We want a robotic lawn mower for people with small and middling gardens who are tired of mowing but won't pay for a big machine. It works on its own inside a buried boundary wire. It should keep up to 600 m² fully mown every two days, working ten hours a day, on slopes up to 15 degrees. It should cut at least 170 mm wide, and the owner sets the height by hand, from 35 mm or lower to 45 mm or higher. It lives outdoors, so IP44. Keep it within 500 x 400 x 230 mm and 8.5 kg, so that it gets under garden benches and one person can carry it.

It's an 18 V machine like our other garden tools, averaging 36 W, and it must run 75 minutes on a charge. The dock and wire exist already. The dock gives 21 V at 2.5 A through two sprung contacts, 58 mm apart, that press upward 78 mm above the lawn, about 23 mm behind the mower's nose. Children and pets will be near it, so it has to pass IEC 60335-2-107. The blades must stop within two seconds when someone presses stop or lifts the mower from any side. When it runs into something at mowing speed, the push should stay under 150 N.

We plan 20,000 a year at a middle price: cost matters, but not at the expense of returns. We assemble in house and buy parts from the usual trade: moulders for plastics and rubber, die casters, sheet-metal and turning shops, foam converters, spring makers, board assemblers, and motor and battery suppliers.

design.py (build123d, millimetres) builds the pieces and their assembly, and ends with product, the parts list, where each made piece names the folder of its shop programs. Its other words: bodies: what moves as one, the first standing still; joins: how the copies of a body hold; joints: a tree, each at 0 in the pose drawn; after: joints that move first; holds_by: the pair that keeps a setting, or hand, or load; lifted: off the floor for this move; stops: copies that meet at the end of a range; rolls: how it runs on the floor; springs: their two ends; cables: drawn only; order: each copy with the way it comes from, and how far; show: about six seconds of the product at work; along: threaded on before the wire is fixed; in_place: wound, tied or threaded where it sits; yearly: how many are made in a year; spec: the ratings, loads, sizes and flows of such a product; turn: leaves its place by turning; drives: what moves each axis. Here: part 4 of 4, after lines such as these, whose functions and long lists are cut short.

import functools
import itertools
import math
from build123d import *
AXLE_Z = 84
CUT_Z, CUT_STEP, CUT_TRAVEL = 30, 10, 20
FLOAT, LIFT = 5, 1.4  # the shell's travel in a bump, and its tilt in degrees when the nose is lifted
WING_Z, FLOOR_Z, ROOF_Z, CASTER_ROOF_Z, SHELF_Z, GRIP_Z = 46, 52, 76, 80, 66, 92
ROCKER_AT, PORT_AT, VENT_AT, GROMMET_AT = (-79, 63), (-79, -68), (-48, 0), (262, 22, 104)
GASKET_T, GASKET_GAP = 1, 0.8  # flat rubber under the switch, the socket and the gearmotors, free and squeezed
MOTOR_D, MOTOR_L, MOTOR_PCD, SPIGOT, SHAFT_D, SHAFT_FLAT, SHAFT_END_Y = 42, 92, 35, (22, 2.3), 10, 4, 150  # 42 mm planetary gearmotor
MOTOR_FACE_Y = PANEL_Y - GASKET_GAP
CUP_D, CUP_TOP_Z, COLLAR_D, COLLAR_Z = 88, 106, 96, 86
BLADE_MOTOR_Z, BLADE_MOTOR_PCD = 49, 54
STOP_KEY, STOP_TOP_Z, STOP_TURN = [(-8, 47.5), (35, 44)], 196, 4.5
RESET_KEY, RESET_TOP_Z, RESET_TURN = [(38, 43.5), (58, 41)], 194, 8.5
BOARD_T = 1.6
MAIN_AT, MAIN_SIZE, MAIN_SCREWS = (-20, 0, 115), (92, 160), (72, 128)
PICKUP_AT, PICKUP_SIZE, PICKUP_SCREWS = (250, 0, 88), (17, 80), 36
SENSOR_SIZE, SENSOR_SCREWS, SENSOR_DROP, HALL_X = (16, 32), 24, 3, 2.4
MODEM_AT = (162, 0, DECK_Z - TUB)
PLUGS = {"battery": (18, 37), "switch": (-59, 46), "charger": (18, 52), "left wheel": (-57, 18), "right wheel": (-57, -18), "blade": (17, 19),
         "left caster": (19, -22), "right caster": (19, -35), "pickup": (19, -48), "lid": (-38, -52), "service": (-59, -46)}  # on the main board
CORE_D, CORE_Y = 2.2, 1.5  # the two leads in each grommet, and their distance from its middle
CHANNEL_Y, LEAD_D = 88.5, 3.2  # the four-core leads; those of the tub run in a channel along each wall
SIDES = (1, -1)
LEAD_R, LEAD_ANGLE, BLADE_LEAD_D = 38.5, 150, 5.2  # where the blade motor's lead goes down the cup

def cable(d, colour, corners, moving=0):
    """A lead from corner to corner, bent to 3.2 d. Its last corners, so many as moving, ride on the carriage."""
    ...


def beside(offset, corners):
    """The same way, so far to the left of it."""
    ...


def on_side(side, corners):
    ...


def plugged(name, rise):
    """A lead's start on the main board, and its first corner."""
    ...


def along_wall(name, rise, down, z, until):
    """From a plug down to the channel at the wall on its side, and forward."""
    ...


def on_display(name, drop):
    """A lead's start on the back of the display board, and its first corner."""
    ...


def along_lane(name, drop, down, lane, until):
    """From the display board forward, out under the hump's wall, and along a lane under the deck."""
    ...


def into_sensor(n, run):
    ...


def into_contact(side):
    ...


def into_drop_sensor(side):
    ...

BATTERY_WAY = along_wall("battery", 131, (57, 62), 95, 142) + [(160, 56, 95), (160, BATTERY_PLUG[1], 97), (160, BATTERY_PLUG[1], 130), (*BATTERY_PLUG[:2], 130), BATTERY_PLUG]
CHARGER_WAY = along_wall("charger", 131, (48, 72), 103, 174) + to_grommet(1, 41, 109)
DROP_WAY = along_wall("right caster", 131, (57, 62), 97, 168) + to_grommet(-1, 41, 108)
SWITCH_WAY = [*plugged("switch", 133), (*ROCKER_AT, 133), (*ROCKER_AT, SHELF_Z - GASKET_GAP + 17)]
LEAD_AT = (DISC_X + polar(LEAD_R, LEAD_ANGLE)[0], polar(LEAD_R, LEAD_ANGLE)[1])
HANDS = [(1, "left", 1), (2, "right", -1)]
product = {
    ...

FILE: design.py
    # Rails: PACK 18 V (21 V full, 10 A peak) from the battery, through the 10 A fuse F1 and the main switch to VBAT; 5 V 1 A from VBAT by the step-down U5; 3.3 V 0.3 A from 5 V by U6.
    # Charging: 21 V 2.5 A from the dock, by the two contacts, their red and black leads (0.75 mm2, J3), the 4 A fuse F2, the diode D1, the charge switch and its shunt, to the battery's side
    #   of the main switch. The processor ends the charge by current and voltage; a comparator, fed by the dock, holds the switch and its bypass open outside 0 to 45 C. With the main switch off nothing runs, in the dock or out of it.
    #   A bypass of 68 ohms and a transistor round the charge switch starts the processor from the dock, and wakes a pack whose protection has opened.
    # Battery: red, black and white (thermistor) leads to J1, long enough for the pack to come out of the hatch before it is unplugged.
    # Main switch: two red leads to J2.
    # Wheel motors, 3 A peak: two three-phase MOSFET bridges (5 A). Three phase wires of 0.5 mm2 and a five-core Hall lead from each of J4 and J5. They brake by shorting.
    # Blade motor, 4 A peak: a third bridge (5 A), a lead of 3 x 0.5 and 5 x 0.08 mm2 from J6, with a loop for the carriage's travel.
    # Lid: its sensors and the modem plug into the display board; one 14-core lead goes on to J7, with a loop that lets the lid be held 150 above the tub while it is plugged.
    # Stop key: its magnet must lie over both Hall channels for the bridges to run. Pressing it, a lost magnet, a broken core, or a processor that stalls or is reset, trips a latch that opens the upper
    #   switches of all three bridges and shorts the blade motor, without the processor. Only a fresh start arms it again.
    # Lifting: either front post rising, or both casters dropping (sensors at J8, J9), trips the blade's latch in the same way. One hanging caster stops it by the processor after 0.5 s,
    #   and so does a tail that is picked up, by the tilt and the unloaded wheels.
    # Bump sensor, modem, display and keys (J7), wire pickups (J10), service socket (J11): to the processor U1. It also takes a rise of the wheels' current as a collision.
    # A lead of several cores is drawn as its sheath, and ends where its plug sits
    "cables": [
        *(cable(d, colour, beside(y, BATTERY_WAY)) for d, colour, y in ((2.2, "red", 2.6), (2.2, "black", 0), (1.2, "white", -2.2))),
        *(cable(CORE_D, colour, beside(s * CORE_Y, CHARGER_WAY)[:-1] + [(x, GROMMET_AT[1] + s * CORE_Y, GROMMET_AT[2]), *into_contact(s)]) for colour, s, x in (("red", 1, 282), ("black", -1, 284))),
        *(cable(2.2, "red", beside(2 * s, SWITCH_WAY)) for s in SIDES),
        *(cable(LEAD_D, "black", [*plugged(f"{hand} wheel", 135), *on_side(s, [(-81, 10, 135), (-81, 6, AXLE_Z + 2), (0, 6, AXLE_Z), (0, MOTOR_FACE_Y - MOTOR_L, AXLE_Z)])]) for n, hand, s in HANDS),
        *(cable(1.6, colour, on_side(s, [(x, y, z) for x, z in ((PLUGS["left wheel"][0], MAIN_AT[2] + BOARD_T + 1), (PLUGS["left wheel"][0], 133), (-72, 133), (-72, AXLE_Z), (1 - MOTOR_D / 2, AXLE_Z))]))
          for s in SIDES for colour, y in (("yellow", 20.6), ("green", 22.4), ("blue", 24.2))),
        cable(BLADE_LEAD_D, "black", [*plugged("blade", 150), (*LEAD_AT, 150), (*LEAD_AT, CUP_TOP_Z + 4), (*LEAD_AT, BLADE_MOTOR_Z + 7)], moving=2),
        cable(5, "grey", [*on_display("lid", 22), (3, -22, 151), (3, 31, 148), (-50, 31, 144), (-48, -20, 139), *plugged("lid", 137)[::-1]]),
        cable(LEAD_D, "grey", [*on_display("stop", 14), (-22, -42, 157), (-20, -42, 134), *into_sensor(0, 42)]),
        *(cable(LEAD_D, "grey", along_lane(f"{hand} lift", 14, (30, 44), 0, 128) + into_sensor(n + 1, 35)) for n, hand, s in HANDS),
        cable(LEAD_D, "grey", along_lane("bump", 17, (22, 40), 1, 135) + [(139, -20, 130), (156, 0, 128), (172, 0, 128), *into_sensor(1, 10)]),
        cable(LEAD_D, "blue", along_lane("modem", 13, (20, 44), 1, 135) + [(x, 12, MODEM_AT[2] - SENSOR_DROP - 2) for x in (138, MODEM_AT[0] - 13)]),
        *(cable(CORE_D, "black", [*plugged(f"{hand} caster", 131), *beside(s * CORE_Y, DROP_WAY)[2:-1], (275 + s, s * CORE_Y - GROMMET_AT[1], GROMMET_AT[2]), *into_drop_sensor(s)]) for n, hand, s in HANDS),
        cable(LEAD_D, "grey", along_wall("pickup", 131, (48, 72), 104, 177) + [(185, -41, 113), (PICKUP_AT[0], -41, 113), (*PICKUP_AT[:2], 113), (*PICKUP_AT[:2], PICKUP_AT[2] + BOARD_T + 1)]),
        cable(LEAD_D, "grey", [*plugged("service", 129), (*PORT_AT, 129), (*PORT_AT, SHELF_Z - GASKET_GAP + 12)]),
    ],
    "show": [
        {"move": {"reset": RESET_TURN}, "seconds": 0.3}, {"move": {"height": CUT_TRAVEL}, "seconds": 0.5}, {"move": {"height": 0}, "seconds": 0.7}, {"move": {"reset": 0}, "seconds": 0.2},
        {"move": {"left swivel.turn": 180, "right swivel.turn": -180, "disc": 360}, "seconds": 0.8},
        {"move": {"roll": 600, "disc": 2520}, "seconds": 2.2, "steady": True},
        {"move": {"shell.slide": -FLOAT, "disc": 2700}, "seconds": 0.2}, {"move": {"shell.slide": 0, "roll": 450, "disc": 3420}, "seconds": 0.8},
        {"move": {"stop": STOP_TURN}, "seconds": 0.3}, {"move": {"stop": 0}, "seconds": 0.2},
    ],
    # The drives give up to 0.56 m/s, and 48 N against the 27 N of a 15 degree lawn; the blades' tips run at 35 m/s.
    "spec": {"size": [445, 364, 202], "grams": 7600, "volts": 18, "watts": 36, "ip": 44, "run_hours": 1.25},
}
